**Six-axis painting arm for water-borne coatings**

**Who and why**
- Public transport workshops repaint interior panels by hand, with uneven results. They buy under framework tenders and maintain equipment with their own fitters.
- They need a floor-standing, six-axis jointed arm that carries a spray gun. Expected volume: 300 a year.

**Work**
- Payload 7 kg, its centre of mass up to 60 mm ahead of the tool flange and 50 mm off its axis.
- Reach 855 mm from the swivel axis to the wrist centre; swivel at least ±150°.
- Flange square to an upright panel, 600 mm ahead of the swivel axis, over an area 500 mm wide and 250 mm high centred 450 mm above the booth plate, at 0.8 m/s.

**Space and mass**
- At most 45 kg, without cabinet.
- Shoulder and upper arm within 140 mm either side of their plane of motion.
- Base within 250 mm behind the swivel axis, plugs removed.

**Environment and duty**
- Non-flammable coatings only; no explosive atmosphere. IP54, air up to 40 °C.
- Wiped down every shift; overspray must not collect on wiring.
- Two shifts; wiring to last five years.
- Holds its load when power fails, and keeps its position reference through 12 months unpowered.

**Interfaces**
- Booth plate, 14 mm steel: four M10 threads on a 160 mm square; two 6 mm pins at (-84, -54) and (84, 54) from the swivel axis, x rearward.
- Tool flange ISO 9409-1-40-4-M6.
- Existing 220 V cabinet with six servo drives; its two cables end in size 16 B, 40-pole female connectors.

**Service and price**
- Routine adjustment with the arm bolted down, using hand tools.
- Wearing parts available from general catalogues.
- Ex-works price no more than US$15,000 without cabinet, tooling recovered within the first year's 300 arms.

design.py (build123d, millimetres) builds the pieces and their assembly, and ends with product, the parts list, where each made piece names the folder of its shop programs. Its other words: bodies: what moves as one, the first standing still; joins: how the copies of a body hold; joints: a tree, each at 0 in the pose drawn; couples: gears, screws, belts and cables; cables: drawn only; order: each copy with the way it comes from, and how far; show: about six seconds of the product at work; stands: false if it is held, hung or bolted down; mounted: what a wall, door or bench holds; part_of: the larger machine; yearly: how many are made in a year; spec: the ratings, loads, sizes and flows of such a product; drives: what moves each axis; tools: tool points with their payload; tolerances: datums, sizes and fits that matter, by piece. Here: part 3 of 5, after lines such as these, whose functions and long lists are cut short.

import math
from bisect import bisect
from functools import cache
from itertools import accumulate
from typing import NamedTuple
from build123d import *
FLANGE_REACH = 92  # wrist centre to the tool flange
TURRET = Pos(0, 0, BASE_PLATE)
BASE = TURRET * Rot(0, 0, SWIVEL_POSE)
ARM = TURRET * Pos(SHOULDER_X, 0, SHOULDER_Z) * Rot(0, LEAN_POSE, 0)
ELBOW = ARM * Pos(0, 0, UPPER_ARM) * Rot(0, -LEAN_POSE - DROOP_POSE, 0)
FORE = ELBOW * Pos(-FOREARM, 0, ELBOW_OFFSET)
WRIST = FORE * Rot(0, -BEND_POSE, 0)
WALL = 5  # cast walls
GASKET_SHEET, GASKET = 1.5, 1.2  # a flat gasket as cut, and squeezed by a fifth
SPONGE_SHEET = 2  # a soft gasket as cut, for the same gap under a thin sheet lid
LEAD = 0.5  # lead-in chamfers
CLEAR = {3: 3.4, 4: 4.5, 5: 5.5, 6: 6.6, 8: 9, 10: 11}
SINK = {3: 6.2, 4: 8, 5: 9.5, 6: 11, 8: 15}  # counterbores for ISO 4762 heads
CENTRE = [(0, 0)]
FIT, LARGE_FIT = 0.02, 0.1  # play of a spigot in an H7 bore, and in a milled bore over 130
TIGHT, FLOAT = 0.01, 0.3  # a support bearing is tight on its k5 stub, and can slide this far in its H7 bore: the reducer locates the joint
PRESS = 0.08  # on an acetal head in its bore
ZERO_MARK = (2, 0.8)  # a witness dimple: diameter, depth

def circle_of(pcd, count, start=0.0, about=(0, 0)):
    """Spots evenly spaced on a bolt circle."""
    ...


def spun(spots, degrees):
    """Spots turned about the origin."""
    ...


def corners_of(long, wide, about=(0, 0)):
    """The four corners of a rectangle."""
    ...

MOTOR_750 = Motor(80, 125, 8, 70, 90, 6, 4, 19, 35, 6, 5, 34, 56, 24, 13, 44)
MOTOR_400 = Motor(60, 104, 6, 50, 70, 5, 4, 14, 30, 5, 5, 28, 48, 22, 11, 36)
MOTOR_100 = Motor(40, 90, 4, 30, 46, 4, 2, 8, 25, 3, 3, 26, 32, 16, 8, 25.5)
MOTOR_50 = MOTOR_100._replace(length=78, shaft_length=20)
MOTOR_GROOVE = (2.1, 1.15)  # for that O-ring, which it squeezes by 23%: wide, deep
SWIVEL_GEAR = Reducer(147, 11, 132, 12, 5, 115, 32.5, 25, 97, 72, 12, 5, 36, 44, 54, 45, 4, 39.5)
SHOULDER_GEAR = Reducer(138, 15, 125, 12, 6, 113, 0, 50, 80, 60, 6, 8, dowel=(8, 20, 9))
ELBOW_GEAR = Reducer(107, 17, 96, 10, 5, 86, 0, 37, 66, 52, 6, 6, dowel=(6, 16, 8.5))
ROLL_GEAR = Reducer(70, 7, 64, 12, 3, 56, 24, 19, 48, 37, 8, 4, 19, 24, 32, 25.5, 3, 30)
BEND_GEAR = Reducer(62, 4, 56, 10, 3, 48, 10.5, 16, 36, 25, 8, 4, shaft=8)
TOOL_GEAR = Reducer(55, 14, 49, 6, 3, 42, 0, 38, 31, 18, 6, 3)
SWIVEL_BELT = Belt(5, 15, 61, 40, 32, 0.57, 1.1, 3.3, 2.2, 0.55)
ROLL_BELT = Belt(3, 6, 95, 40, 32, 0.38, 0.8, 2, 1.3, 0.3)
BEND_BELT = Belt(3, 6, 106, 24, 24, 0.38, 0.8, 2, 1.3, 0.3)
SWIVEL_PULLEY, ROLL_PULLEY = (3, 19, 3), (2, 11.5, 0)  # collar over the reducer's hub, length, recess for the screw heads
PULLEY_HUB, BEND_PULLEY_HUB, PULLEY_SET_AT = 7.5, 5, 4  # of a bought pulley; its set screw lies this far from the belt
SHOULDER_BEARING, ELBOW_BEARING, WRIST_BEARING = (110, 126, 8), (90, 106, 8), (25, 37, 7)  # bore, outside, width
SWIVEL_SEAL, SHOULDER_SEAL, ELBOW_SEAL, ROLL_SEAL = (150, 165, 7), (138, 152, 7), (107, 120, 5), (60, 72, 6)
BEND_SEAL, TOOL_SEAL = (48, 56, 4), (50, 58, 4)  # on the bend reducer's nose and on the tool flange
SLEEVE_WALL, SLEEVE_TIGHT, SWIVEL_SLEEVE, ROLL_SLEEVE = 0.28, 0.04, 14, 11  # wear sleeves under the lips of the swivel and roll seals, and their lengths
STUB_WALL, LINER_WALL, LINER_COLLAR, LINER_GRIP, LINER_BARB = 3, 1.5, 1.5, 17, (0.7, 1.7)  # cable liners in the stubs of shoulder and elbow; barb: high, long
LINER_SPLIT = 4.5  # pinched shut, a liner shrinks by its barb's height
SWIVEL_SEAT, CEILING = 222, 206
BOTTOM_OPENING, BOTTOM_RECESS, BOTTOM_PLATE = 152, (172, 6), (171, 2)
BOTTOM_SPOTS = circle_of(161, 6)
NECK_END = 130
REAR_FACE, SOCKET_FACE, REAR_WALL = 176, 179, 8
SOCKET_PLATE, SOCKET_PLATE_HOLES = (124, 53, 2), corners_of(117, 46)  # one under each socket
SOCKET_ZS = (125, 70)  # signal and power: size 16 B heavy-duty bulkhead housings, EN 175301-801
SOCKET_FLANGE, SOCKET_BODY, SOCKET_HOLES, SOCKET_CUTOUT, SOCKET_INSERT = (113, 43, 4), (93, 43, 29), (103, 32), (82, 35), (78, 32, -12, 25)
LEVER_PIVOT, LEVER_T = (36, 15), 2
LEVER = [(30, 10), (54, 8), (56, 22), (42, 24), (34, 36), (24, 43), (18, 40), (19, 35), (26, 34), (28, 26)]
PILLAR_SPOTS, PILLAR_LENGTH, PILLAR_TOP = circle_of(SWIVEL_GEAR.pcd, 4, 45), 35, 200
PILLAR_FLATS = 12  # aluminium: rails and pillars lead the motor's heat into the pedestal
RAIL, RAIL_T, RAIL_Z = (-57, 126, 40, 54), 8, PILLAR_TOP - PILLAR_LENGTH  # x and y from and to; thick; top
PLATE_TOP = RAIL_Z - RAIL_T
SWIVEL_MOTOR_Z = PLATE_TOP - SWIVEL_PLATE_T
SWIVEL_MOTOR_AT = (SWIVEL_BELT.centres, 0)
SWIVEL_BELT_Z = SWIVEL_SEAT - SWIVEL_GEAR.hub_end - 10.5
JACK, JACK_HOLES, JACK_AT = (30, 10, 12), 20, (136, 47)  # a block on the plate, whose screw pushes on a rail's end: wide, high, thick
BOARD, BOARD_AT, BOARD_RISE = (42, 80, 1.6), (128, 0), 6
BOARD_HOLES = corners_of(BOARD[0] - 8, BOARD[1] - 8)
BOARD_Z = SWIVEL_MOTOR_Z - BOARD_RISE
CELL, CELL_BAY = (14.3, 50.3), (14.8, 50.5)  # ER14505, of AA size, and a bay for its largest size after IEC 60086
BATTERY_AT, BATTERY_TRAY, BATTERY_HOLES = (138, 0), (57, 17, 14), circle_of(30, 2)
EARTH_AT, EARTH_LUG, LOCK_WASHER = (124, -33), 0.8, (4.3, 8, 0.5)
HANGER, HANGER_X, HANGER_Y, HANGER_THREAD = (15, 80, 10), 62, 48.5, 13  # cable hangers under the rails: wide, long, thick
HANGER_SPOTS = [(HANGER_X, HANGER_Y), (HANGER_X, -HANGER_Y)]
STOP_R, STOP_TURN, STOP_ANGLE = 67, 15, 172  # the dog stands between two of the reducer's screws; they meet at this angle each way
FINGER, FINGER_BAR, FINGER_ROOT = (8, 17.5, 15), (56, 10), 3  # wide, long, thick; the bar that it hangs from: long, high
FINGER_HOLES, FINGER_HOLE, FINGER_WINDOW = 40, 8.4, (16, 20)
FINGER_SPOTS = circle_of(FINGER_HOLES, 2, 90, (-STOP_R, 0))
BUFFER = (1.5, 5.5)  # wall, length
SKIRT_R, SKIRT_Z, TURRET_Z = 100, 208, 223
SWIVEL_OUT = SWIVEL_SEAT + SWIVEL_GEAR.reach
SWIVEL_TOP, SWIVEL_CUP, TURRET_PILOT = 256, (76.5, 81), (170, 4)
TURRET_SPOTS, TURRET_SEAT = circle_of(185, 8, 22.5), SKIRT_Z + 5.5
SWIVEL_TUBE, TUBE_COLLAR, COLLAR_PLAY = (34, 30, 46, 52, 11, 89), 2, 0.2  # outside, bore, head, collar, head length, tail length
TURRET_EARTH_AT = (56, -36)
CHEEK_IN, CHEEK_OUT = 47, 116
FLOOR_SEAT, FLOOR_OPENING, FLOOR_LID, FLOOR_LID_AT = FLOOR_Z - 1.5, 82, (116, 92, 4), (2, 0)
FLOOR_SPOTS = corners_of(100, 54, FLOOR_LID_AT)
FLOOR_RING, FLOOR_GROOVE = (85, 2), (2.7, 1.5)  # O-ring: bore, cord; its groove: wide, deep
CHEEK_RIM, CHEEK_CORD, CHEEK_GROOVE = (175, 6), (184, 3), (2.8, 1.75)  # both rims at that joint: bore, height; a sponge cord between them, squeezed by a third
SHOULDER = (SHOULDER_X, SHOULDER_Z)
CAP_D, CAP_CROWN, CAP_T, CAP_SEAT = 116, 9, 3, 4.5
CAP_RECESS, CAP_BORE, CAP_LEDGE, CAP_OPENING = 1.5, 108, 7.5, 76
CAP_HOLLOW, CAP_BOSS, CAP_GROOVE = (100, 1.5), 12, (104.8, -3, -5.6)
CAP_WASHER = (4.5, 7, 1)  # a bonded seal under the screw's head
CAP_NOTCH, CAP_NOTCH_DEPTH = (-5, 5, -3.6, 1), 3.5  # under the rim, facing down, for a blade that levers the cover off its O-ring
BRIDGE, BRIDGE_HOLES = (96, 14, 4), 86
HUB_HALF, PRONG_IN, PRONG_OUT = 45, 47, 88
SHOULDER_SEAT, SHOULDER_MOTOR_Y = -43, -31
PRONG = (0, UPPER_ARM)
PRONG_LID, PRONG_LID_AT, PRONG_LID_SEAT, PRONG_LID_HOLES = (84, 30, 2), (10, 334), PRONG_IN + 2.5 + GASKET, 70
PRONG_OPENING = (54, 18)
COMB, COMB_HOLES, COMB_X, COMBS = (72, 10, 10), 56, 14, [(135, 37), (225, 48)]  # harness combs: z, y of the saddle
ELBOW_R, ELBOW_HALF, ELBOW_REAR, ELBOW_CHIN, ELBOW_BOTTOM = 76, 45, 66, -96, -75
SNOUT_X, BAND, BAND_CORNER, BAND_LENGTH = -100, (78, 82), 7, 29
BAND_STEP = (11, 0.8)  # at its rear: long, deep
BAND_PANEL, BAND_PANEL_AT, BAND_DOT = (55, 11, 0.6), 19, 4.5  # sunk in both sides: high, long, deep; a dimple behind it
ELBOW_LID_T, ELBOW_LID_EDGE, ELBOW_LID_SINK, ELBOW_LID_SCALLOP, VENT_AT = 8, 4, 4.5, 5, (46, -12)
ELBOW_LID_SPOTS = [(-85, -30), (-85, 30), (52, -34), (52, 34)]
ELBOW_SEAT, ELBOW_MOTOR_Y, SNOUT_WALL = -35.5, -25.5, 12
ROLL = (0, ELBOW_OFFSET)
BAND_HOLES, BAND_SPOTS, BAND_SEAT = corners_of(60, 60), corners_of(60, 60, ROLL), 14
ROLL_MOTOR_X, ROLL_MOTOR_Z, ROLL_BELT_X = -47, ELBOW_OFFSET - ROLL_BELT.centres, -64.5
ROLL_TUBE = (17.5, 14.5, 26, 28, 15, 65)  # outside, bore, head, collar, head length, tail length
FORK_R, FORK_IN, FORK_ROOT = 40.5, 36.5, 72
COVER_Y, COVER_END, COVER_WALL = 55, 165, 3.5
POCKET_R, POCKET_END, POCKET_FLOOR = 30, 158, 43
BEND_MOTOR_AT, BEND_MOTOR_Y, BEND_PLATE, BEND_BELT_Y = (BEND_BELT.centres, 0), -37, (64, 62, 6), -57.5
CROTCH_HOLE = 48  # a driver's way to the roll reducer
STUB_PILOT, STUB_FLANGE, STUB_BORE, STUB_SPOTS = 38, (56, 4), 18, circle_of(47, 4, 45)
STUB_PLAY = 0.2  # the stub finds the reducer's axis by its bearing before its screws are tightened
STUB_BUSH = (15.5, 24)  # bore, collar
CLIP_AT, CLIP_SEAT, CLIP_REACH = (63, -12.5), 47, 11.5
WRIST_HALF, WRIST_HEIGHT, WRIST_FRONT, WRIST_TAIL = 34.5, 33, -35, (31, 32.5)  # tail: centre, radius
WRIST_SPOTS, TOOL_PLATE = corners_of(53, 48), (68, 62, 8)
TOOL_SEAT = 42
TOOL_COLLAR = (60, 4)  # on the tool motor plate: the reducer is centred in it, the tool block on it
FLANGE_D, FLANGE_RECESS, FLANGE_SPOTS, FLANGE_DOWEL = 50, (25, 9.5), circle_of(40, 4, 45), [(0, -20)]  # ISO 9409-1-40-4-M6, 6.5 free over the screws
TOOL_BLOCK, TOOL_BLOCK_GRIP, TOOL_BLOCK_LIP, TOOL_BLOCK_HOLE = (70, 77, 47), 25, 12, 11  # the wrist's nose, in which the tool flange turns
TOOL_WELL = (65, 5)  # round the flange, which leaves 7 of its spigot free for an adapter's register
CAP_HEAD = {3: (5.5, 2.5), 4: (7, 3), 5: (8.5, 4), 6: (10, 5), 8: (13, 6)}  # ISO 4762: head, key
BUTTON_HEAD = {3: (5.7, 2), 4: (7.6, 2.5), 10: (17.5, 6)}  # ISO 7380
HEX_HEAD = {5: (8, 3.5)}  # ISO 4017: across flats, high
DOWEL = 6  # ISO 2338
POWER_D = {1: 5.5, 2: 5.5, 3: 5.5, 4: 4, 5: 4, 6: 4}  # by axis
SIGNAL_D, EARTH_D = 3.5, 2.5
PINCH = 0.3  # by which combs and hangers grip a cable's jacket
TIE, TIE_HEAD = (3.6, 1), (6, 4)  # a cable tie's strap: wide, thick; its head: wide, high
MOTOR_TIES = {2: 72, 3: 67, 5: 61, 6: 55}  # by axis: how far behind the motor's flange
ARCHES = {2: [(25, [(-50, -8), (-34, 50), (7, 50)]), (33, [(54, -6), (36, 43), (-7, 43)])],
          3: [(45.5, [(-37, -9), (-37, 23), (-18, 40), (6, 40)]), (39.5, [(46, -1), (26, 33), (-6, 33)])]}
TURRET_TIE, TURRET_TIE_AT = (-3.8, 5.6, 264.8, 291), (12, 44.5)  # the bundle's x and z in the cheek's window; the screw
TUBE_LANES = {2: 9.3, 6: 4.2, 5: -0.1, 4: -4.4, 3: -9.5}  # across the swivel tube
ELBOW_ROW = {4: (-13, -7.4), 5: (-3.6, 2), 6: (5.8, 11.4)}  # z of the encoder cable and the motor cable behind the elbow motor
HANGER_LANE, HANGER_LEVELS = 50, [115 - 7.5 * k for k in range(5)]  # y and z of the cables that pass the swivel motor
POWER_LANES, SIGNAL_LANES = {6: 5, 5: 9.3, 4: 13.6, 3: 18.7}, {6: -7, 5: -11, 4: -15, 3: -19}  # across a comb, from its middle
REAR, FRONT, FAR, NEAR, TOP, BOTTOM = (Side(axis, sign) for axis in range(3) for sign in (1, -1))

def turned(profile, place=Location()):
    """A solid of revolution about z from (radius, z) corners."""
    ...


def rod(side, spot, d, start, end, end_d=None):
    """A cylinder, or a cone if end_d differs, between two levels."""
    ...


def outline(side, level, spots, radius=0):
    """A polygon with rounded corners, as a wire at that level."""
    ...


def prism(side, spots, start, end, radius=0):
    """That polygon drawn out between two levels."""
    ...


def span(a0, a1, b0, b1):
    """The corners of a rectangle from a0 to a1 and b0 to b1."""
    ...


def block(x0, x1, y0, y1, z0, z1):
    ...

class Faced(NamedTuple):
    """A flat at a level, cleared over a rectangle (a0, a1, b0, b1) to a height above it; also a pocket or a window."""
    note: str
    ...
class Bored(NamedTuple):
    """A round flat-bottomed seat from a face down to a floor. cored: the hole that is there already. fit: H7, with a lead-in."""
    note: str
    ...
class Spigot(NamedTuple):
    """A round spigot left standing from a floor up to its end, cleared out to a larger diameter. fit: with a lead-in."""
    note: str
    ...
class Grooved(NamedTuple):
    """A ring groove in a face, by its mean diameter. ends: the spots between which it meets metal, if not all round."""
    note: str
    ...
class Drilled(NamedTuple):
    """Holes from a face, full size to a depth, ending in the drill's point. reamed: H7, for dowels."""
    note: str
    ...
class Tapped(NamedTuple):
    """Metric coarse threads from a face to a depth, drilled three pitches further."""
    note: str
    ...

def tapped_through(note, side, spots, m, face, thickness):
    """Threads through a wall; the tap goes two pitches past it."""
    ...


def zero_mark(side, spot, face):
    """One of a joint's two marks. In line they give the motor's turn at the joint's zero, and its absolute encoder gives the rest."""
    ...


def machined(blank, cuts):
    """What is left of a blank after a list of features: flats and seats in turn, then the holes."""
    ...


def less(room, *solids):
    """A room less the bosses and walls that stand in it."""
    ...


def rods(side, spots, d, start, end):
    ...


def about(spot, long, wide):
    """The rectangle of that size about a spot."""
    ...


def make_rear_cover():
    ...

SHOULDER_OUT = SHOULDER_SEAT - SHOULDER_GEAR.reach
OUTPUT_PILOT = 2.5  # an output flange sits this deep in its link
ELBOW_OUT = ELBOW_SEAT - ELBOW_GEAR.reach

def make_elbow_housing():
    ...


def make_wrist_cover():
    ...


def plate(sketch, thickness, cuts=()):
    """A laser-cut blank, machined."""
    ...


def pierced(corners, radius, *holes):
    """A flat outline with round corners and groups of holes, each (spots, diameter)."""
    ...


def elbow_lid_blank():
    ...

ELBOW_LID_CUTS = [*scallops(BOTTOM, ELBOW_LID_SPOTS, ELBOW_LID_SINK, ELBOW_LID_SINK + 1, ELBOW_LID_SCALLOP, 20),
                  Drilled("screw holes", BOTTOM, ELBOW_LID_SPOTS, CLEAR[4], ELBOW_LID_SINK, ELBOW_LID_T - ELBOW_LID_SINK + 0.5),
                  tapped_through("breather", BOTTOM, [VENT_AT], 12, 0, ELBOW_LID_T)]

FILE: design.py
def make_elbow_lid():
    with BuildPart() as part:
        extrude(elbow_lid_blank(), amount=ELBOW_LID_T)
        fillet(part.edges().group_by(Axis.Z)[0], ELBOW_LID_EDGE)
        add(machined(part.solid(), ELBOW_LID_CUTS), mode=Mode.REPLACE)
    return part.part


def bottom_blank(opening=0):
    with BuildSketch() as sketch:
        Circle(BOTTOM_PLATE[0] / 2)
        with Locations(*BOTTOM_SPOTS):
            Circle(CLEAR[4] / 2, mode=Mode.SUBTRACT)
        if opening:
            Circle(opening / 2, mode=Mode.SUBTRACT)
    return sketch.sketch


def make_bottom_plate():
    return plate(bottom_blank(), BOTTOM_PLATE[1])


def make_bottom_gasket():
    return plate(bottom_blank(BOTTOM_OPENING), SPONGE_SHEET)


def floor_lid_blank():
    return pierced(corners_of(*FLOOR_LID[:2], FLOOR_LID_AT), 12, (FLOOR_SPOTS, CLEAR[4]))


FLOOR_LID_CUTS = [Grooved("O-ring groove", BOTTOM, (0, 0), sum(FLOOR_RING), 0, *FLOOR_GROOVE)]


def make_floor_lid():
    """It seats metal on metal, which squeezes its O-ring by a quarter."""
    return plate(floor_lid_blank(), FLOOR_LID[2], FLOOR_LID_CUTS)


def socket_plate_blank():
    with BuildSketch() as sketch:
        add(pierced(corners_of(*SOCKET_PLATE[:2]), 4, (SOCKET_PLATE_HOLES, CLEAR[3]), (corners_of(*SOCKET_HOLES), CLEAR[4])))
        RectangleRounded(*SOCKET_CUTOUT, 3, mode=Mode.SUBTRACT)
    return sketch.sketch


def make_socket_plate():
    return plate(socket_plate_blank(), SOCKET_PLATE[2])


def prong_lid_blank():
    return pierced(corners_of(*PRONG_LID[:2]), 5, (circle_of(PRONG_LID_HOLES, 2), CLEAR[3]))


def make_prong_lid():
    return plate(prong_lid_blank(), PRONG_LID[2])


def make_prong_gasket():
    with BuildSketch() as sketch:
        add(prong_lid_blank())
        RectangleRounded(*PRONG_OPENING, 5, mode=Mode.SUBTRACT)
    return plate(sketch.sketch, SPONGE_SHEET)


def bridge_blank():
    return pierced(corners_of(*BRIDGE[:2]), 5, (circle_of(BRIDGE_HOLES, 2), CLEAR[4]))


BRIDGE_CUTS = [tapped_through("round cover", TOP, CENTRE, 4, BRIDGE[2], BRIDGE[2])]


def make_bridge():
    return plate(bridge_blank(), BRIDGE[2], BRIDGE_CUTS)


def comb_blank():
    """A bar with a notch for the encoder cables and a stepped one for the motor cables."""
    long, thick, thin = COMB[0] / 2, POWER_D[3], POWER_D[6]
    signal = (max(SIGNAL_LANES.values()) + SIGNAL_D / 2 + 0.2, min(SIGNAL_LANES.values()) - SIGNAL_D / 2 - 0.2)
    power = (POWER_LANES[3] + thick / 2 + 0.2, POWER_LANES[3] - thick / 2 - 0.2, POWER_LANES[6] - thin / 2 - 0.2)
    notches = [(power[0], 0), (power[0], PINCH - thick), (power[1], PINCH - thick), (power[1], PINCH - thin), (power[2], PINCH - thin), (power[2], 0),
               (signal[0], 0), (signal[0], PINCH - SIGNAL_D), (signal[1], PINCH - SIGNAL_D), (signal[1], 0)]
    return pierced([(-long, -COMB[1]), (long, -COMB[1]), (long, 0), *notches, (-long, 0)], 0.5)


COMB_CUTS = [Drilled("screw holes", NEAR, circle_of(COMB_HOLES, 2, 0, (0, COMB[2] / 2)), CLEAR[4], -COMB[1], COMB[1] + 0.5)]


def make_harness_comb():
    return plate(comb_blank(), COMB[2], COMB_CUTS)


def hanger_blank(power):
    """A strip that hangs from y = 0, with a keyhole for each cable: the cable is pushed in from the edge at +x."""
    wide, long, _ = HANGER
    diameters = [POWER_D[n] if power else SIGNAL_D for n in TUBE_LANES]
    with BuildSketch() as sketch:
        add(pierced(span(-wide / 2, wide / 2, -long, 0), 1))
        for d, level in zip(diameters, HANGER_LEVELS):
            with Locations((HANGER_LANE - HANGER_Y, level - PLATE_TOP)):
                Circle((d - PINCH) / 2, mode=Mode.SUBTRACT)
                Rectangle(wide, round(0.7 * d, 1), align=(Align.MIN, Align.CENTER), mode=Mode.SUBTRACT)
    return sketch.sketch


HANGER_CUTS = [Tapped("screw", FAR, [(0, HANGER[2] / 2)], 4, 0, HANGER_THREAD)]


def make_hanger(power):
    return plate(hanger_blank(power), HANGER[2], HANGER_CUTS)


def gasket(piece, side, level, threads=(), m=0):
    """A flat gasket with the shape of the piece's joint face, lying on z = 0, with clearance holes over its threads."""
    plane = side.plane(level)
    faces = [face for face in piece.faces().filter_by(plane) if abs(plane.to_local_coords(face.center()).Z) < 0.01]
    face = plane.to_local_coords(max(faces, key=lambda face: face.area))
    with BuildPart() as part:
        extrude(face, amount=GASKET_SHEET, dir=(0, 0, 1))
        for spot in threads:
            with Locations(plane.to_local_coords(side.at(spot, level))):
                Hole(CLEAR[m] / 2)
    return part.part


def make_rear_gasket():
    return gasket(make_rear_cover(), FRONT, NECK_END + GASKET)


def make_elbow_gasket():
    return gasket(make_elbow_housing(), BOTTOM, ELBOW_BOTTOM, ELBOW_LID_SPOTS, 4)


def make_wrist_gasket():
    return gasket(make_wrist_cover(), NEAR, COVER_Y + GASKET)


def make_battery_board():
    """The bare board that joins the six encoders to the signal socket and the battery."""
    return plate(pierced(corners_of(*BOARD[:2]), 2, (BOARD_HOLES, 3.2)), BOARD[2])


# ================================================================ turned pieces: (radius, z) corners outside and inside, from low to high
def revolved(outside, inside, cuts=()):
    with BuildPart() as part:
        with BuildSketch(Plane.XZ):
            with BuildLine():
                Polyline(*outside, *inside[::-1], close=True)
            make_face()
        revolve(axis=Axis.Z)
        if cuts:
            add(machined(part.solid(), cuts), mode=Mode.REPLACE)
    return part.part


def swivel_flange_profile():
    pilot, pilot_top = (TURRET_PILOT[0] - LARGE_FIT) / 2, TURRET_Z + TURRET_PILOT[1]
    seal, seal_top, roof = SWIVEL_SEAL[1] / 2, SKIRT_Z + SWIVEL_SEAL[2] + 0.5, SWIVEL_OUT - OUTPUT_PILOT
    output, tube, collar, collar_top = SWIVEL_GEAR.output / 2, SWIVEL_TUBE[2] / 2, (SWIVEL_TUBE[3] + COLLAR_PLAY) / 2, SWIVEL_OUT + TUBE_COLLAR + COLLAR_PLAY
    outside = [(SKIRT_R - LEAD, SKIRT_Z), (SKIRT_R, SKIRT_Z + LEAD), (SKIRT_R, TURRET_Z - LEAD), (SKIRT_R - LEAD, TURRET_Z), (pilot, TURRET_Z),
               (pilot, pilot_top - LEAD), (pilot - LEAD, pilot_top), (SWIVEL_CUP[1], pilot_top), (SWIVEL_CUP[1], SWIVEL_TOP - 1), (SWIVEL_CUP[1] - 1, SWIVEL_TOP)]
    inside = [(seal + LEAD, SKIRT_Z), (seal, SKIRT_Z + LEAD), (seal, seal_top), (SWIVEL_CUP[0], seal_top), (SWIVEL_CUP[0], roof), (output + LEAD, roof),
              (output, roof + LEAD), (output, SWIVEL_OUT), (collar, SWIVEL_OUT), (collar, collar_top), (tube, collar_top),
              (tube, SWIVEL_TOP - LEAD), (tube + LEAD, SWIVEL_TOP)]
    return outside, inside


SWIVEL_ROOF = SWIVEL_TOP - SWIVEL_OUT + OUTPUT_PILOT
SWIVEL_FLANGE_CUTS = [  # drawn with the stop finger on its -x side
    Bored("turret screw seats", BOTTOM, spun(TURRET_SPOTS, -STOP_TURN), SINK[5], SKIRT_Z, TURRET_SEAT, over=1),
    Drilled("turret screws", BOTTOM, spun(TURRET_SPOTS, -STOP_TURN), CLEAR[5], TURRET_SEAT, TURRET_Z - TURRET_SEAT + 0.5),
    Bored("reducer output screws", BOTTOM, spun(SWIVEL_GEAR.output_spots(), -STOP_TURN), CLEAR[5], SWIVEL_OUT, SWIVEL_TOP + 0.5, over=1),
    Faced("window for the stop finger", TOP, SWIVEL_TOP - SWIVEL_ROOF - 1, about((-STOP_R, 0), *FINGER_WINDOW), SWIVEL_ROOF + 2, 3),
    tapped_through("stop finger", TOP, FINGER_SPOTS, 8, SWIVEL_TOP, SWIVEL_ROOF),
    Tapped("earth and cable tie", TOP, spun([TURRET_EARTH_AT, TURRET_TIE_AT], -STOP_TURN), 4, SWIVEL_TOP, 8)]


def make_swivel_flange():
    return revolved(*swivel_flange_profile(), SWIVEL_FLANGE_CUTS)


def tube_profile(od, bore, head, collar, top, tail):
    """A liner that keeps the cables off a reducer's spinning bore. Its collar is shut in between the output face, z = 0, and the link."""
    r, seat = od / 2, (head + PRESS) / 2
    outside = [(r - 0.3, -tail), (r, 0.3 - tail), (r, 0), (collar / 2, 0), (collar / 2, TUBE_COLLAR), (seat, TUBE_COLLAR), (seat, top - LEAD), (seat - LEAD, top)]
    return outside, [(bore / 2 + LEAD, -tail), (bore / 2, LEAD - tail), (bore / 2, top - 1.5), (bore / 2 + 1.5, top)]


def make_swivel_tube():
    return revolved(*tube_profile(*SWIVEL_TUBE))


def make_roll_tube():
    return revolved(*tube_profile(*ROLL_TUBE))


def liner_profile(bearing):
    """A split liner that springs into a bearing's hollow stub. Its collar lies on the stub's end, z = 0, and its barb catches behind the wall, which is left as cast."""
    r, (high, long) = bearing[0] / 2 - STUB_WALL - 0.1, LINER_BARB
    bore, top = r - LINER_WALL, LINER_GRIP + long
    outside = [(r + 2, -LINER_COLLAR), (r + 2, 0), (r, 0), (r, LINER_GRIP), (r + high, LINER_GRIP), (r + high, LINER_GRIP + 0.4), (r - 0.1, top)]
    return outside, [(bore + 1, -LINER_COLLAR), (bore, 1 - LINER_COLLAR), (bore, top - 1), (bore + 0.8, top)]


def liner_cuts(bearing):
    """The split lies at the top, where no cable comes."""
    return [Faced("split", TOP, -LINER_COLLAR - 0.3, about((0, STUB_WALL - bearing[0] / 2), LINER_SPLIT, 12), LINER_GRIP + 4, 2)]


def make_liner(bearing):
    return revolved(*liner_profile(bearing), liner_cuts(bearing))


def pulley_radius(belt, teeth):
    return belt.radius(teeth) - belt.land


def groove_spots(belt, teeth):
    return circle_of(2 * (pulley_radius(belt, teeth) - belt.depth) + belt.groove, teeth)


def toothed(belt, teeth):
    """A pulley's section: round HTD grooves that flare into the rim by the tip radius."""
    r = pulley_radius(belt, teeth)
    with BuildSketch() as sketch:
        Circle(r)
        with Locations(*groove_spots(belt, teeth)):
            Circle(belt.groove / 2, mode=Mode.SUBTRACT)
        fillet([corner for corner in sketch.vertices() if Vector(corner).length > r - 0.001], belt.tip)
    return sketch.sketch


def pulley_profile(belt, gear, collar, length, recess, stock=0):
    """A pulley that is screwed to a hollow reducer's input hub, whose end lies at z = 0."""
    r, bore, hub = pulley_radius(belt, belt.driven) + stock, gear.bore / 2, gear.hub / 2
    mouth = [(hub - 0.5, -length), (hub - 0.5, recess - length)] if recess else []
    return [(r, -length), (r, collar)], [*mouth, (bore, recess - length), (bore, 0), (hub, 0), (hub, collar - 0.3), (hub + 0.3, collar)]


def pulley_cuts(gear, length, recess):
    return [Drilled("screw holes", TOP, gear.hub_spots(), CLEAR[gear.hub_screw], 0, length - recess + 0.5)]


def hub_pulley(belt, gear, collar, length, recess):
    blank = revolved(*pulley_profile(belt, gear, collar, length, recess, 1), pulley_cuts(gear, length, recess))
    with BuildPart() as part:
        extrude(toothed(belt, belt.driven), amount=length + 1, both=True)
        add(blank, mode=Mode.INTERSECT)
    return part.part


def make_swivel_pulley():
    return hub_pulley(SWIVEL_BELT, SWIVEL_GEAR, *SWIVEL_PULLEY)


def make_roll_pulley():
    return hub_pulley(ROLL_BELT, ROLL_GEAR, *ROLL_PULLEY)


def stub_profile():
    """The hollow journal of the wrist's support bearing; its flange seats at z = 0."""
    journal, pilot, flange, bore = (WRIST_BEARING[0] + TIGHT) / 2, (STUB_PILOT - STUB_PLAY) / 2, STUB_FLANGE[0] / 2, STUB_BORE / 2
    step, shoulder = FORK_IN - POCKET_FLOOR, WRIST_HALF - POCKET_FLOOR
    end = shoulder - WRIST_BEARING[2]
    outside = [(journal - LEAD, end), (journal, end + LEAD), (journal, shoulder), (journal + 1.7, shoulder), (journal + 1.7, step), (pilot - LEAD, step),
               (pilot, step + LEAD), (pilot, 0), (flange, 0), (flange, STUB_FLANGE[1] - LEAD), (flange - LEAD, STUB_FLANGE[1])]
    return outside, [(bore + 1, end), (bore, end + 1), (bore, STUB_FLANGE[1] - 2), (bore + 2, STUB_FLANGE[1])]


STUB_CUTS = [Drilled("screw holes", TOP, STUB_SPOTS, CLEAR[3], STUB_FLANGE[1], STUB_FLANGE[1] + 0.5)]


def make_wrist_stub():
    return revolved(*stub_profile(), STUB_CUTS)


FLANGE_T = FLANGE_REACH - TOOL_SEAT - TOOL_GEAR.reach
FLANGE_WEB = FLANGE_T - FLANGE_RECESS[1]


def tool_flange_profile():
    """z = 0 lies on the reducer's output face."""
    r, pilot, recess = (FLANGE_D - FIT) / 2, TOOL_GEAR.output / 2, FLANGE_RECESS[0] / 2
    outside = [(r - LEAD, -1.5), (r, LEAD - 1.5), (r, FLANGE_T - LEAD), (r - LEAD, FLANGE_T)]
    return outside, [(pilot + 0.3, -1.5), (pilot, -1.2), (pilot, 0), (6, 0), (6, FLANGE_WEB), (recess, FLANGE_WEB), (recess, FLANGE_T - LEAD), (recess + LEAD, FLANGE_T)]


TOOL_FLANGE_CUTS = [Drilled("reducer output screws", TOP, TOOL_GEAR.output_spots(), CLEAR[3], FLANGE_WEB, FLANGE_WEB + 0.5),
                    Tapped("tool", TOP, FLANGE_SPOTS, 6, FLANGE_T, 8), Drilled("tool dowel", TOP, FLANGE_DOWEL, DOWEL, FLANGE_T, 6, True)]


def make_tool_flange():
    return revolved(*tool_flange_profile(), TOOL_FLANGE_CUTS)


CAP_FOOT, CAP_SPIGOT, CAP_RIM = 0.5 - CAP_LEDGE, CAP_BORE / 2 - 0.1, CAP_D / 2 - 1.5
CAP_RADIUS = (CAP_RIM ** 2 + (CAP_CROWN - CAP_T) ** 2) / (2 * (CAP_CROWN - CAP_T))  # of the crown
CAP_EDGE = [(CAP_SPIGOT - LEAD, CAP_FOOT), (CAP_SPIGOT, CAP_FOOT + LEAD), (CAP_SPIGOT, -CAP_RECESS), (CAP_D / 2, -CAP_RECESS), (CAP_D / 2, CAP_T - 1.5), (CAP_RIM, CAP_T)]
ROUND_COVER_CUTS = [Bored("room for the bridge", BOTTOM, CENTRE, CAP_HOLLOW[0], CAP_FOOT, BRIDGE[2] - CAP_LEDGE, over=1),
                    Spigot("hollow round the boss", BOTTOM, (0, 0), CAP_BOSS, BRIDGE[2] - CAP_LEDGE, CAP_HOLLOW[1], CAP_HOLLOW[0]),
                    Bored("screw seat", TOP, CENTRE, SINK[4], CAP_CROWN, CAP_SEAT - CAP_WASHER[2], over=1),
                    Faced("pry notch", NEAR, CAP_NOTCH_DEPTH - CAP_D / 2, CAP_NOTCH, CAP_NOTCH_DEPTH + 1, 2),
                    Drilled("screw hole", TOP, CENTRE, CLEAR[4], CAP_SEAT - CAP_WASHER[2], CAP_SEAT + CAP_LEDGE - BRIDGE[2] + 0.5)]


def round_cover_blank():
    with BuildPart() as part:
        with BuildSketch(Plane.XZ):
            with BuildLine():
                Polyline((0, CAP_CROWN), (0, CAP_FOOT), *CAP_EDGE)
                RadiusArc(CAP_EDGE[-1], (0, CAP_CROWN), -CAP_RADIUS)
            make_face()
            with Locations((CAP_GROOVE[0] / 2, CAP_GROOVE[2])):  # O-ring groove
                Rectangle(5, CAP_GROOVE[1] - CAP_GROOVE[2], align=Align.MIN, mode=Mode.SUBTRACT)
        revolve(axis=Axis.Z)
    return part.solid()


def make_round_cover():
    with BuildPart() as part:
        add(machined(round_cover_blank(), ROUND_COVER_CUTS))
    return part.part


# ================================================================ pieces milled from the solid
def milled(corners, radius, low, high, edge, cuts):
    """A block with round corners whose top edge is chamfered."""
    with BuildPart() as part:
        add(prism(TOP, corners, low, high, radius))
        chamfer(part.edges().group_by(Axis.Z)[-1], edge)
        add(machined(part.solid(), cuts), mode=Mode.REPLACE)
    return part.part


BAND_OUTLINE = [(i * (BAND[0] / 2 - a), j * (BAND[1] / 2 - b)) for i, j in ((1, 1), (-1, 1), (-1, -1), (1, -1))
                for a, b in ((0, BAND_CORNER), (BAND_CORNER, 0))[::i * j]]
BAND_SHAPE = (BAND_OUTLINE, 5, 0, BAND_LENGTH, 1.5)
BAND_CUTS = [Bored("seal bore", TOP, CENTRE, ROLL_SEAL[1], BAND_LENGTH, BAND_LENGTH - ROLL_SEAL[2] - 0.5, 0, True, 1),
             Bored("pilot on the reducer", TOP, CENTRE, ROLL_GEAR.od + 0.2, BAND_LENGTH - ROLL_SEAL[2] - 0.5, -1, over=0.5),
             Bored("screw seats", TOP, BAND_HOLES, SINK[4], BAND_LENGTH, BAND_SEAT, over=1),
             Drilled("screw holes", TOP, BAND_HOLES, CLEAR[4], BAND_SEAT, BAND_SEAT + 0.5),
             *[Faced("panel", side, side.sign * (BAND[0] / 2 - BAND_PANEL[2]), about((0, BAND_PANEL_AT), *BAND_PANEL[:2]), 1, 2) for side in (REAR, FRONT)],
             Drilled("dimple", FRONT, [(0, BAND_DOT)], ZERO_MARK[0], BAND_STEP[1] - BAND[0] / 2, ZERO_MARK[1])]


def band_step():
    return outline(TOP, 0, *BAND_SHAPE[:2]).offset_2d(-BAND_STEP[1])


def make_band():
    with BuildPart() as part:
        add(milled(*BAND_SHAPE, BAND_CUTS))
        with BuildSketch():
            Rectangle(BAND[0] + 2, BAND[1] + 2)
            add(Face(band_step()), mode=Mode.SUBTRACT)
        extrude(amount=BAND_STEP[0], mode=Mode.SUBTRACT)
    return part.part


TOOL_BLOCK_SHAPE = (corners_of(*TOOL_BLOCK[:2]), 4, 0, TOOL_BLOCK[2], 1.5)  # z = 0 lies on the tool motor plate
WELL_FLOOR = TOOL_BLOCK[2] - TOOL_WELL[1]
TOOL_BLOCK_CUTS = [Bored("well", TOP, CENTRE, TOOL_WELL[0], TOOL_BLOCK[2], WELL_FLOOR, over=1),
                   Bored("seal bore", TOP, CENTRE, TOOL_SEAL[1], WELL_FLOOR, WELL_FLOOR - TOOL_SEAL[2] - 0.5, 0, True, 1),
                   Bored("way for the flange", TOP, CENTRE, FLANGE_D + 1, WELL_FLOOR - TOOL_SEAL[2] - 0.5, TOOL_BLOCK[2] - TOOL_BLOCK_LIP - 1, over=1),
                   Bored("room for the reducer", BOTTOM, CENTRE, TOOL_GEAR.od + 0.5, 0, TOOL_BLOCK[2] - TOOL_BLOCK_LIP, over=1),
                   Bored("pilot on the motor plate", BOTTOM, CENTRE, TOOL_COLLAR[0], 0, TOOL_COLLAR[1] + 0.5, TOOL_GEAR.od + 0.5, True, 1),
                   Bored("screw seats", TOP, WRIST_SPOTS, SINK[4], TOOL_BLOCK[2], TOOL_BLOCK_GRIP, over=1),
                   Drilled("screw holes", TOP, WRIST_SPOTS, CLEAR[4], TOOL_BLOCK_GRIP, TOOL_BLOCK_GRIP + 0.5),
                   zero_mark(TOP, (0, -TOOL_WELL[0] / 2 - 2.5), TOOL_BLOCK[2]),  # in line with the flange's dowel hole
                   Tapped("hose clamp", FAR, [(0, TOOL_BLOCK_HOLE)], 6, TOOL_BLOCK[1] / 2, 6)]


def make_tool_block():
    return milled(*TOOL_BLOCK_SHAPE, TOOL_BLOCK_CUTS)


# ================================================================ bought pieces
def hexagon(across, low, high):
    return prism(TOP, circle_of(across / math.cos(math.pi / 6), 6), low, high)


def ring(bore, outside, low, high):
    return turned([(bore / 2, low), (outside / 2, low), (outside / 2, high), (bore / 2, high)])


def bought(adds, cuts=()):
    """A bought piece, drawn simply."""
    with BuildPart() as part:
        for solid in adds:
            add(solid)
        if cuts:
            add(list(cuts), mode=Mode.SUBTRACT)
    return part.part


@cache
def make_screw(size):
    """A screw by its standard's name, such as ISO4762 M5x20."""
    kind, m, length = size.split()[0], *map(int, size.split("M")[1].split("x"))
    r, tip = m / 2, min(0.12 * m, 0.6)
    if kind == "ISO4017":
        return bought([turned([(0, -length), (r - tip, -length), (r, tip - length), (r, 0), (0, 0)]), hexagon(HEX_HEAD[m][0], 0, HEX_HEAD[m][1])])
    head, key = (BUTTON_HEAD if kind == "ISO7380" else CAP_HEAD)[m]
    shapes = {"ISO4762": ([(r, 0), (head / 2, 0), (head / 2, 0.9 * m), (0.45 * head, m)], key, 0.55 * m),
              "ISO7380": ([(r, 0), (head / 2, 0), (head / 2, 0.08 * m), (0.455 * head, 0.22 * m), (0.36 * head, 0.4 * m), (0.2 * head, 0.55 * m)], key, 0.33 * m),
              "ISO10642": ([(r, -0.62 * m), (1.12 * m, 0)], 2 * m / 3, 0.4 * m),
              "ISO4026": ([(r, 0)], m / 2, 0.4 * length)}
    rim, key, deep = shapes[kind]
    top = rim[-1][1]
    return bought([turned([(0, -length), (r - tip, -length), (r, tip - length), *rim, (0, top)])], [hexagon(key, top - deep, top + 1)])


def make_dowel(length, d=DOWEL):
    r = d / 2
    return bought([turned([(0, 0), (r - 0.6, 0), (r, 0.6), (r, length - 0.6), (r - 0.6, length), (0, length)])])


def make_washer(bore, outside, thickness):
    return bought([ring(bore, outside, 0, thickness)])


def make_pillar():
    return bought([hexagon(PILLAR_FLATS, -PILLAR_LENGTH, 0)], [rod(TOP, (0, 0), 5, -14, 0), rod(TOP, (0, 0), 5, -PILLAR_LENGTH, 14 - PILLAR_LENGTH)])


def make_standoff():
    return bought([hexagon(5.5, 0, BOARD_RISE), rod(TOP, (0, 0), 3, -6, 0)], [rod(TOP, (0, 0), 3, 0.7, BOARD_RISE)])


def motor_section(motor):
    """The corners of the motor's body, a square that is cut away for the flange screws. The plugs' side lies between the last and the first."""
    half = motor.frame / 2
    flat = (motor.pcd - CAP_HEAD[motor.screw][0] - 0.8) / math.sqrt(2) - half
    side = [(-flat, half), (-half, flat), (-half, -flat), (-flat, -half)]
    return side + [(-x, y) for x, y in side[::-1]]


def motor_case(motor, low, high):
    return prism(TOP, motor_section(motor), low, high)


def motor_levels(motor):
    """Where the stator ends and where the brake ends."""
    return motor.cap_length + motor.brake - motor.length, motor.cap_length - motor.length


def key_on(d, key, low, high, play=0):
    return block(0, d / 2 + 0.4 * key + 5 * play, -key / 2 - play, key / 2 + play, low, high)


def make_stator(motor):
    back, _ = motor_levels(motor)
    flange = prism(TOP, corners_of(motor.frame, motor.frame), -motor.flange, 0, motor.frame / 8)
    return bought([flange, motor_case(motor, back, -motor.flange), rod(TOP, (0, 0), motor.pilot, 0, 2.2), rod(TOP, (0, 0), motor.pilot, 2.2, 2.5, motor.pilot - 0.6)],
                  [rod(TOP, (0, 0), motor.shaft + 0.1, back, 3), rod(TOP, (0, 0), motor.frame / 2 + 1, back + 5, -motor.flange - 4),
                   *rods(TOP, motor.spots(), CLEAR[motor.screw], -motor.flange, 0)])


def make_rotor(motor):
    back, brake = motor_levels(motor)
    tip = motor.shaft_length
    return bought([rod(TOP, (0, 0), motor.shaft, brake - 4, tip), rod(TOP, (0, 0), motor.frame / 2, back + 5.1, -motor.flange - 4.1),
                   key_on(motor.shaft, motor.key, 0.45 * tip, tip - 1.5)], [rod(TOP, (0, 0), motor.end_screw, tip - 2.5 * motor.end_screw, tip)])


def make_brake(motor):
    back, brake = motor_levels(motor)
    return bought([motor_case(motor, brake, back)], [rod(TOP, (0, 0), motor.shaft + 0.1, brake, back)])

def plug_at(motor, way):
    """The middle of the top of one of the motor's two keyed plugs: way -1 for power and brake, 1 for the encoder."""
    return Vector(way * (motor.plug / 2 + 0.5), motor.plug_top, motor.cap_length / 2 - motor.length)


def make_encoder(motor):
    _, brake = motor_levels(motor)
    plugs = [prism(FAR, corners_of(motor.plug, motor.plug, (at.X, at.Z)), motor.cap / 4, at.Y, 1) for at in (plug_at(motor, 1), plug_at(motor, -1))]
    return bought([rod(TOP, (0, 0), motor.cap, brake, -motor.length, motor.cap - 2), *plugs], [rod(TOP, (0, 0), motor.shaft + 0.1, brake - 5, brake)])


def reducer_race(gear, play=0):
    """The crossed roller bearing's inner ring and the output's drum, or their room."""
    r, low, high = gear.output / 2 + play, 0.4 * gear.reach - play, gear.reach - 6 + play
    foot = 2 - play if gear.depth else 2 - 60 * play
    return turned([(0, foot), (r, foot), (r, low), (r + 2, low), (r + 2, high), (r, high), (r, gear.reach), (0, gear.reach)])


def make_reducer_housing(gear):
    """Circular spline, outer ring of the output bearing and flange."""
    low = -gear.flange if gear.shaft and not gear.bore else 0
    holes = rods(TOP, gear.spots(), CLEAR[gear.screw], low, low + gear.flange)
    shaft = [rod(TOP, (0, 0), gear.shaft + 0.1, -gear.depth, 3)] if gear.shaft else []
    return bought([rod(TOP, (0, 0), gear.body, -gear.depth, gear.reach - 4), rod(TOP, (0, 0), gear.od, low, low + gear.flange)], [reducer_race(gear, 0.05), *holes, *shaft])


def cup_depth(gear):
    return gear.reach - gear.thread - 1


def make_reducer_output(gear):
    """Flexspline, inner ring of the output bearing and output face."""
    dowels = rods(TOP, gear.dowel_spots(), gear.dowel[0], gear.reach - gear.dowel[2], gear.reach) if gear.dowel else []
    return bought([reducer_race(gear)], [rod(TOP, (0, 0), gear.output - 3, 0, cup_depth(gear)), rod(TOP, (0, 0), gear.middle, 0, gear.reach), *dowels,
                                         *rods(TOP, gear.output_spots(), gear.output_screw, gear.reach - gear.thread, gear.reach)])


def cam_of(gear):
    return rod(TOP, (0, 0), gear.output - 3.2, 3, min(cup_depth(gear) - 0.5, 3 + gear.output / 6))


def make_wave_generator(gear, motor, tip):
    """The cam that is keyed to a motor's shaft, whose end lies at tip."""
    return bought([cam_of(gear), rod(TOP, (0, 0), motor.shaft + 2 * motor.key, 3, tip + 2)],
                  [rod(TOP, (0, 0), motor.shaft, 0, tip), key_on(motor.shaft, motor.key, 0, tip, 0.02), rod(TOP, (0, 0), CLEAR[motor.end_screw], 0, tip + 2)])


def make_hollow_input(gear):
    """The cam with its hollow shaft and the hub for a pulley."""
    return bought([cam_of(gear), rod(TOP, (0, 0), gear.shaft, -gear.hub_end, gear.reach - 1), rod(TOP, (0, 0), gear.hub, -gear.hub_end, -gear.depth - 0.4)],
                  [rod(TOP, (0, 0), gear.bore, -gear.hub_end, gear.reach), *rods(TOP, gear.hub_spots(), gear.hub_screw, -gear.hub_end, 5.3 - gear.hub_end)])


def make_bend_input():
    """The cam with a keyed shaft that ends level with the motor's."""
    end = BEND_MOTOR_Y - MOTOR_100.shaft_length + POCKET_FLOOR
    return bought([cam_of(BEND_GEAR), rod(TOP, (0, 0), BEND_GEAR.shaft, end, 4), key_on(BEND_GEAR.shaft, MOTOR_100.key, end + 0.5, end + 8)])


def set_screw_of(motor):
    """Thread and length of the set screw in a motor's pulley."""
    return (4, 8) if motor.shaft > 10 else (3, 4)


def make_motor_pulley(belt, motor, hub=PULLEY_HUB):
    """Flanged, with a keyway along x and a set screw along y; the belt's middle lies at z = 0."""
    r, half, (m, length) = pulley_radius(belt, belt.driver), belt.width / 2 + 0.5, set_screw_of(motor)
    low = -half - 1 - hub
    with BuildPart() as part:
        extrude(toothed(belt, belt.driver), amount=half, both=True)
        add([rod(TOP, (0, 0), 2 * r + 4, way * half, way * (half + 1)) for way in (1, -1)])
        add(rod(TOP, (0, 0), motor.shaft + 2 * length, low, -half - 1))
        add([rod(TOP, (0, 0), motor.shaft, low, half + 1), key_on(motor.shaft, motor.key, low, half + 1, 0.02),
             rod(FAR, (0, -belt.width / 2 - PULLEY_SET_AT), m, 0, r)], mode=Mode.SUBTRACT)
    return part.part


def make_input_pulley(belt, motor):
    """Without hub or flanges, so that the belt slides on. Its set screw lies under the teeth."""
    low, high = -belt.width / 2 - 0.5, belt.width / 2 + 1.5
    with BuildPart() as part:
        extrude(Pos(0, 0, low) * toothed(belt, belt.driven), amount=high - low)
        add([rod(TOP, (0, 0), motor.shaft, low, high), key_on(motor.shaft, motor.key, low, high, 0.02),
             rod(FAR, (0, 0), set_screw_of(motor)[0], 0, belt.radius(belt.driven))], mode=Mode.SUBTRACT)
    return part.part


def make_belt(belt):
    """Round the driven pulley at the origin and the motor's pulley on the x axis."""
    big, small, top = belt.radius(belt.driven), belt.radius(belt.driver), math.pi / 2 - belt.lean
    run = belt.centres * math.cos(belt.lean)

    def on(s, out):
        """The point at a distance s along the pitch line, moved outward."""
        turn = top - min(max(s - run, 0), 2 * top * small) / small - max(s - 2 * run - 2 * top * small, 0) / big
        along = min(s, run) - min(max(s - run - 2 * top * small, 0), run)
        share = along / run
        reach = big + (small - big) * share + out
        return belt.centres * share + reach * math.cos(turn), reach * math.sin(turn)

    def loop(out):
        marks = [0, run, run + top * small, run + 2 * top * small, 2 * run + 2 * top * small, 2 * run + 2 * top * small + (math.pi - top) * big]
        a, b, c, d, e, f = (on(s, out) for s in marks)
        return Face(Wire([Edge.make_line(a, b), Edge.make_three_point_arc(b, c, d), Edge.make_line(d, e), Edge.make_three_point_arc(e, f, a)]))

    with BuildPart() as part:
        with BuildSketch():
            add(loop(belt.back))
            with BuildSketch(mode=Mode.SUBTRACT):
                add(loop(-belt.land))
                with Locations(*[on((k + 0.5) * belt.pitch, belt.groove / 2 - belt.depth - belt.land) for k in range(belt.teeth)]):
                    Circle(belt.groove / 2 - 0.1, mode=Mode.SUBTRACT)
        extrude(amount=belt.width / 2, both=True)
    return part.part


def make_bearing_ring(bore, outside, width, inner):
    """One ring of a sealed ball bearing; the outer one carries balls and seals."""
    split, race = bore + 0.32 * (outside - bore), bore + 0.2 * (outside - bore)
    if inner:
        return bought([ring(bore, split, 0, width)], [ring(race, outside, width / 4, 3 * width / 4)])
    return bought([ring(split + 0.1, outside, 0, width), ring(race + 0.1, outside, width / 4 + 0.03, 3 * width / 4 - 0.03)])


def make_seal(shaft, outside, width):
    """A lip seal with its air side on z = 0."""
    r, h = shaft / 2, (outside - shaft) / 2
    profile = [(0.93, 0), (1, 0.1), (1, 1), (0.74, 1), (0.74, 0.28), (0.36, 0.28), (0.4, 0.95), (0.2, 0.95), (0, 0.72), (0.18, 0.28), (0.2, 0)]
    return bought([turned([(r + a * h, b * width) for a, b in profile])])


def make_wear_sleeve(shaft, length):
    """A thin hard track for a lip seal, with a lead-in for the lip."""
    bore, r = (shaft - SLEEVE_TIGHT) / 2, shaft / 2 + SLEEVE_WALL
    return bought([turned([(bore, 0), (r, 0), (r, length - 1), (bore + 0.1, length), (bore, length)])])


def make_o_ring(bore, cord):
    with BuildPart() as part:
        Torus((bore + cord) / 2, cord / 2)
    return part.part


def make_cheek_cord():
    """It lies in the far cheek's groove, and both its ends butt on the turret's sealed face."""
    with BuildPart() as part:
        Torus(CHEEK_CORD[0] / 2, CHEEK_CORD[1] / 2)
        split(bisect_by=Plane.ZX.offset(CHEEK_IN))
    return part.part


def make_buffer():
    """A ring of tube, stretched over the stop finger's tip."""
    (wide, _, thick), (wall, length) = FINGER, BUFFER
    return bought([prism(TOP, corners_of(thick + 2 * wall, wide + 2 * wall), 0, length, wall)], [prism(TOP, corners_of(thick - PRESS, wide - PRESS), 0, length)])


def make_socket_housing():
    long, wide, high = SOCKET_BODY
    pins = [rod(FAR, (way * LEVER_PIVOT[0], LEVER_PIVOT[1]), 5, -wide / 2 - LEVER_T - 1, wide / 2 + LEVER_T + 1) for way in (1, -1)]
    return bought([prism(TOP, corners_of(*SOCKET_FLANGE[:2]), 0, SOCKET_FLANGE[2], 4), prism(TOP, corners_of(long, wide), 0, high, 4), *pins],
                  [prism(TOP, corners_of(*SOCKET_INSERT[:2]), 0, high, 2), prism(TOP, corners_of(long - 8, wide - 6), 12, high, 2),
                   *rods(TOP, corners_of(*SOCKET_HOLES), CLEAR[4], 0, SOCKET_FLANGE[2])])


def make_socket_gasket():
    return bought([prism(TOP, corners_of(*SOCKET_FLANGE[:2]), 0, GASKET_SHEET, 4)],
                  [prism(TOP, corners_of(*SOCKET_CUTOUT), 0, GASKET_SHEET, 3), *rods(TOP, corners_of(*SOCKET_HOLES), CLEAR[4], 0, GASKET_SHEET)])


def make_socket_insert():
    """Male: the arm is the load, so the touch-proof female contacts are on the cabinet's cable."""
    long, wide, back, front = SOCKET_INSERT
    contacts = [(6 * (i - 4.5), 6 * (j - 1.5)) for i in range(10) for j in range(4)]
    shroud = less(prism(TOP, corners_of(long, wide), back, front, 2), prism(TOP, corners_of(long - 4, wide - 4), front - 9, front, 1))
    return bought([shroud, rods(TOP, contacts, 1.6, front - 9, front - 1)])


def make_socket_lever():
    """A stirrup with two hooks and a ribbed grip, on the housing's +x end."""
    inner, outer = SOCKET_BODY[1] / 2 + 0.3, SOCKET_BODY[1] / 2 + 0.3 + LEVER_T
    hooks = [prism(FAR, LEVER, way * inner, way * outer, 1.5) for way in (1, -1)]
    ribs = [block(56, 61, y - 1, y + 1, 17, 22) for y in range(-18, 19, 6)]
    return bought([*hooks, block(55, 59, -outer, outer, 16, 21), *ribs], [rod(FAR, LEVER_PIVOT, 5, -outer, outer)])


def make_battery_holder():
    """A tray with a springy clip round the cell."""
    (long, wide, high), middle = BATTERY_TRAY, 2 + CELL_BAY[0] / 2
    sinks = [turned([(0, 0), (1.6, 0), (1.6, 0.24), (3.36, 2), (0, 2)], Pos(*spot)) for spot in BATTERY_HOLES]
    tray = less(prism(TOP, corners_of(long, wide), 0, high, 1), block(-CELL_BAY[1] / 2, CELL_BAY[1] / 2, 1.2 - wide / 2, wide / 2 - 1.2, 2, high), block(-13, 13, -wide, wide, 2, high))
    return bought([tray, rod(REAR, (0, middle), CELL_BAY[0] + 0.9, -4, 4)], [rod(REAR, (0, middle), CELL_BAY[0], -5, 5), block(-7, 7, -wide, wide, middle + 3.2, 2 * middle), *sinks])


def make_cell():
    r, length = CELL[0] / 2, CELL[1]
    return bought([turned([(0, 0), (r - 0.4, 0), (r, 0.5), (r, length - 1.7), (r - 0.4, length - 1.2), (2.2, length - 1.2), (2.2, length), (0, length)])])


def make_earth_terminal():
    return bought([rod(TOP, (0, 0), 8.5, 0, EARTH_LUG), block(0, 12, -2, 2, 0, EARTH_LUG), rod(REAR, (0, 2.5), 4.9, 8, 18)], [rod(TOP, (0, 0), 4.3, 0, 1)])


def make_breather():
    return bought([rod(TOP, (0, 0), 12, -ELBOW_LID_T, 0), hexagon(17, 0, 3), rod(TOP, (0, 0), 16, 3, 6, 14)], [rod(TOP, (0, 0), 6, -ELBOW_LID_T, 2)])


def make_hole_plug():
    """Its skirt is squeezed in the bore, and its bead springs out behind the wall."""
    r, wall = CROTCH_HOLE / 2, WALL + 1.2
    skirt = [(r - 1.5, 0), (r - 1.5, -wall - 3), (r - 0.5, -wall - 3), (r + 0.7, -wall - 0.6), (r + 0.7, -wall), (r + 0.3, -wall), (r + 0.3, 0)]
    return bought([turned([(0, 0), *skirt, (r + 2, 0), (r + 2, 1), (r + 1, 1.5), (0, 1.5)])])


def make_grease_cap(d):
    """A rubber plug for the hole in a reducer's output face, z = 0: an eighth larger than the hole, so squeezed by 11%."""
    r = deep = d / 2 * 9 / 8
    return bought([turned([(0, -deep), (d / 2 - 0.5, -deep), (r, 1.5 - deep), (r, 0), (0, 0)])])


def make_cable_bush():
    """Lines the wrist stub's bore; its collar's underside lies at z = 0, and four barbed fingers catch in the bore's far mouth."""
    bore, collar, r, length = STUB_BUSH[0] / 2, STUB_BUSH[1] / 2, STUB_BORE / 2, STUB_FLANGE[1] + POCKET_FLOOR - WRIST_HALF + WRIST_BEARING[2]
    barb = [(bore + 0.6, -length - 0.8), (r - 0.2, -length - 0.8), (r + 0.5, 0.2 - length), (r + 0.5, 0.5 - length), (r, 1 - length)]
    slits = [block(-x, x, -y, y, -length - 1, -5) for x, y in ((r + 1, 0.75), (0.75, r + 1))]
    return bought([turned([(bore, -length), *barb, (r, 0), (collar, 0), (collar, 1), (bore + 1.2, 1), (bore, -0.2)])], slits)


def make_cable_clip():
    """A P-clip whose screw stands at the origin; the cables run along x."""
    loop = (-CLIP_REACH, 5.5)
    return bought([rod(REAR, loop, 11, -5, 5), block(-5, 5, -CLIP_REACH, 5, 0, 2)], [rod(REAR, loop, 8.6, -5, 5), rod(TOP, (0, 0), 4.3, 0, 2)])


def strap(side, corners):
    """A cable tie's strap, closed round a bundle with those corners."""
    inner = outline(side, -TIE[0] / 2, corners)
    return Solid.extrude(Face(inner.offset_2d(TIE[1]), [inner]), side.at((0, 0), TIE[0]))


def corner_reach(motor):
    """From a motor's axis to one of its cut-away corners."""
    return math.hypot(*[(a + b) / 2 for a, b in zip(*motor_section(motor)[:2])])


def tied_at(n, k, power, first_pass=False):
    """Where a cable of axis k lies under the tie of motor n, in the motor's frame: x, y and its diameter."""
    motor, (d, rear) = MOTOR[n], (POWER_D[k], 1) if power else (SIGNAL_D, -1)
    if first_pass:
        return *circle_of(2 * corner_reach(motor) + d, 1, 45 * rear - 90)[0], d
    if k == n:
        return plug_at(motor, -rear).X, (motor.frame + d) / 2, d
    return rear * (TUBE_LANES[k] + 12) if n == 2 else ELBOW_ROW[k][power], -(motor.frame + d) / 2, d


def hull(spots):
    """The corners of a cord drawn taut round some spots."""
    def half(run):
        kept = []
        for spot in run:
            while len(kept) > 1 and (kept[-1] - kept[-2]).cross(spot - kept[-1]).Z < 0.5:
                kept.pop()
            kept.append(spot)
        return kept[:-1]

    run = [Vector(spot) for spot in sorted(spots)]
    return [(v.X, v.Y) for v in half(run) + half(run[::-1])]


def make_motor_tie(n):
    """Straps cables to a motor, so that they turn with it and its plugs take no pull. The head lies on a cut-away corner."""
    motor, through = MOTOR[n], n in ARCHES
    held = [tied_at(n, k, power) for power in (False, True) for k in (range(n, 7) if through else [n])] + [tied_at(n, n, power, True) for power in (False, True) if through]
    corners = hull([*motor_section(motor), *[spot for x, y, d in held for spot in circle_of(d, 8, 22.5, (x, y))]])
    seat = max(u for u, _ in spun(corners, -45 if through else -225))
    head = block(seat + 0.2, seat + TIE_HEAD[1], *about((0, 0), TIE_HEAD[0], TIE_HEAD[0])).rotate(Axis.Z, 45 if through else 225)
    return bought([strap(TOP, corners), head])


def make_turret_tie():
    """Holds the whole harness between axis 1 and the shoulder's loop. Its head has an eye for a screw."""
    (x0, x1, z0, z1), x, half = TURRET_TIE, TURRET_TIE_AT[0], TIE_HEAD[0] / 2
    loop = strap(FAR, span(x0 - x, x1 - x, z0 - SWIVEL_TOP, z1 - SWIVEL_TOP))
    return bought([rod(TOP, (0, 0), 9, 0, 2), block(x0 - x, 0, -half, half, 0, 2), block(x0 - x, x1 - x, -half, half, 0, z0 - SWIVEL_TOP - 0.2), loop], [rod(TOP, (0, 0), 4.3, 0, 2)])


# ================================================================ where things sit
FRAME = {"base": BASE, "turret": TURRET, "upper arm": ARM, "elbow": ELBOW, "forearm": FORE, "wrist": WRIST, "tool": WRIST}

# each axis's reducer and motor, z toward the output and along the shaft
GEAR = {1: SWIVEL_GEAR, 2: SHOULDER_GEAR, 3: ELBOW_GEAR, 4: ROLL_GEAR, 5: BEND_GEAR, 6: TOOL_GEAR}
MOTOR = {1: MOTOR_750, 2: MOTOR_750, 3: MOTOR_400, 4: MOTOR_100, 5: MOTOR_100, 6: MOTOR_50}
GEAR_AT = {1: BASE * TOP.place(SWIVEL_SEAT), 2: ARM * NEAR.place(SHOULDER_SEAT), 3: ELBOW * NEAR.place(ELBOW_SEAT),
           4: ELBOW * FRONT.place(SNOUT_X, ROLL), 5: FORE * FAR.place(-POCKET_FLOOR), 6: WRIST * FRONT.place(-TOOL_SEAT)}
OUTPUT_AT = {**GEAR_AT, 1: TURRET * TOP.place(SWIVEL_SEAT), 2: TURRET * NEAR.place(SHOULDER_SEAT, SHOULDER),
             3: ARM * NEAR.place(ELBOW_SEAT, PRONG), 5: WRIST * FAR.place(-POCKET_FLOOR)}
MOTOR_AT = {1: BASE * TOP.place(SWIVEL_MOTOR_Z, SWIVEL_MOTOR_AT, -90), 2: ARM * NEAR.place(SHOULDER_MOTOR_Y),
            3: ELBOW * NEAR.place(ELBOW_MOTOR_Y, turn=90), 4: ELBOW * FRONT.place(ROLL_MOTOR_X, (0, ROLL_MOTOR_Z), -90),
            5: FORE * NEAR.place(BEND_MOTOR_Y, BEND_MOTOR_AT, -90), 6: WRIST * FRONT.place(WRIST_FRONT, turn=-90)}
SHAFT_TIP = {2: MOTOR_750.shaft_length + SHOULDER_SEAT - SHOULDER_MOTOR_Y, 3: MOTOR_400.shaft_length + ELBOW_SEAT - ELBOW_MOTOR_Y,
             6: MOTOR_50.shaft_length - TOOL_SEAT - WRIST_FRONT}  # from the reducer's seat

# belts, and the pulleys and shafts turned so that their grooves meet the teeth
BELT = {1: SWIVEL_BELT, 4: ROLL_BELT, 5: BEND_BELT}
BELT_AT = {1: BASE * TOP.place(SWIVEL_BELT_Z), 4: ELBOW * FRONT.place(ROLL_BELT_X, ROLL, 90), 5: FORE * NEAR.place(BEND_BELT_Y)}
PULLEY_AT = {n: BELT_AT[n] * Pos(belt.centres, 0, 0) * Rot(0, 0, belt.phases[1]) for n, belt in BELT.items()}
BEND_PULLEY_AT = BELT_AT[5] * Rot(0, 0, BEND_BELT.phases[0])
INPUT_AT = {1: GEAR_AT[1] * Rot(0, 0, SWIVEL_BELT.phases[0]), 4: GEAR_AT[4] * Rot(0, 0, 90 + ROLL_BELT.phases[0]), 5: GEAR_AT[5] * Rot(0, 0, -BEND_BELT.phases[0]),
            2: GEAR_AT[2], 3: GEAR_AT[3] * Rot(0, 0, 90), 6: GEAR_AT[6] * Rot(0, 0, -90)}
ROTOR_AT = {**MOTOR_AT, **{n: MOTOR_AT[n] * Rot(0, 0, belt.phases[1] + (180 if n == 4 else 90)) for n, belt in BELT.items()}}
HUB_AT = {n: INPUT_AT[n] * Pos(0, 0, -GEAR[n].hub_end) for n in (1, 4)}

CAPS = [(body, FRAME[body] * side.place(side.sign * face, spot, turn))
        for body, face, spot in (("turret", CHEEK_OUT, SHOULDER), ("upper arm", PRONG_OUT, PRONG)) for side, turn in ((NEAR, 0), (FAR, 180))]
COVERS_AT = [FORE * Rot(180, 0, 0), FORE]
SOCKETS_AT = [BASE * REAR.place(SOCKET_FACE + GASKET, (0, z)) for z in SOCKET_ZS]
RAILS_AT = [BASE * TOP.place(PLATE_TOP), BASE * BOTTOM.place(RAIL_Z)]
JACK_PLACE = BASE * REAR.place(JACK_AT[0] - JACK[2] / 2, (JACK_AT[1], PLATE_TOP + JACK[1] / 2))
STOP_FRAME, DOG_AT = TURRET * Rot(0, 0, STOP_TURN), GEAR_AT[1] * TOP.place(SWIVEL_GEAR.flange, turn=STOP_TURN)
OUTPUT_WALL = {2: CHEEK_OUT - CAP_LEDGE + SHOULDER_OUT, 3: PRONG_OUT - CAP_LEDGE + ELBOW_OUT}  # with the sunk washers
BOARD_PLACE, BATTERY_PLACE = BASE * BOTTOM.place(BOARD_Z, BOARD_AT), BASE * TOP.place(PLATE_TOP, BATTERY_AT, 90)
BAND_AT, TOOL_AT, TOOL_PLATE_AT = ELBOW * FRONT.place(SNOUT_X, ROLL), WRIST * FRONT.place(-FLANGE_REACH), WRIST * FRONT.place(WRIST_FRONT)
HANGERS_AT = [BASE * TOP.place(PLATE_TOP, spot, turn) * REAR.place(-HANGER[2] / 2) for spot, turn in zip(HANGER_SPOTS, (0, 180))]
EARTHS_AT = [BASE * TOP.place(PLATE_TOP, EARTH_AT), TURRET * TOP.place(SWIVEL_TOP, TURRET_EARTH_AT, 90)]
TIE_AT = {n: MOTOR_AT[n] * Pos(0, 0, -behind) for n, behind in MOTOR_TIES.items()}
RING_AT = {n: MOTOR_AT[n] * Pos(0, 0, MOTOR_GROOVE[1] / 2) for n in SHAFT_TIP}
SQUEEZED = Pos(0, 0, (GASKET - GASKET_SHEET) / 2)  # a gasket is drawn as cut, in the middle of its gap
SPONGE_SQUEEZED = Pos(0, 0, (GASKET - SPONGE_SHEET) / 2)
ELBOW_LID_Z = ELBOW_BOTTOM - GASKET - ELBOW_LID_T
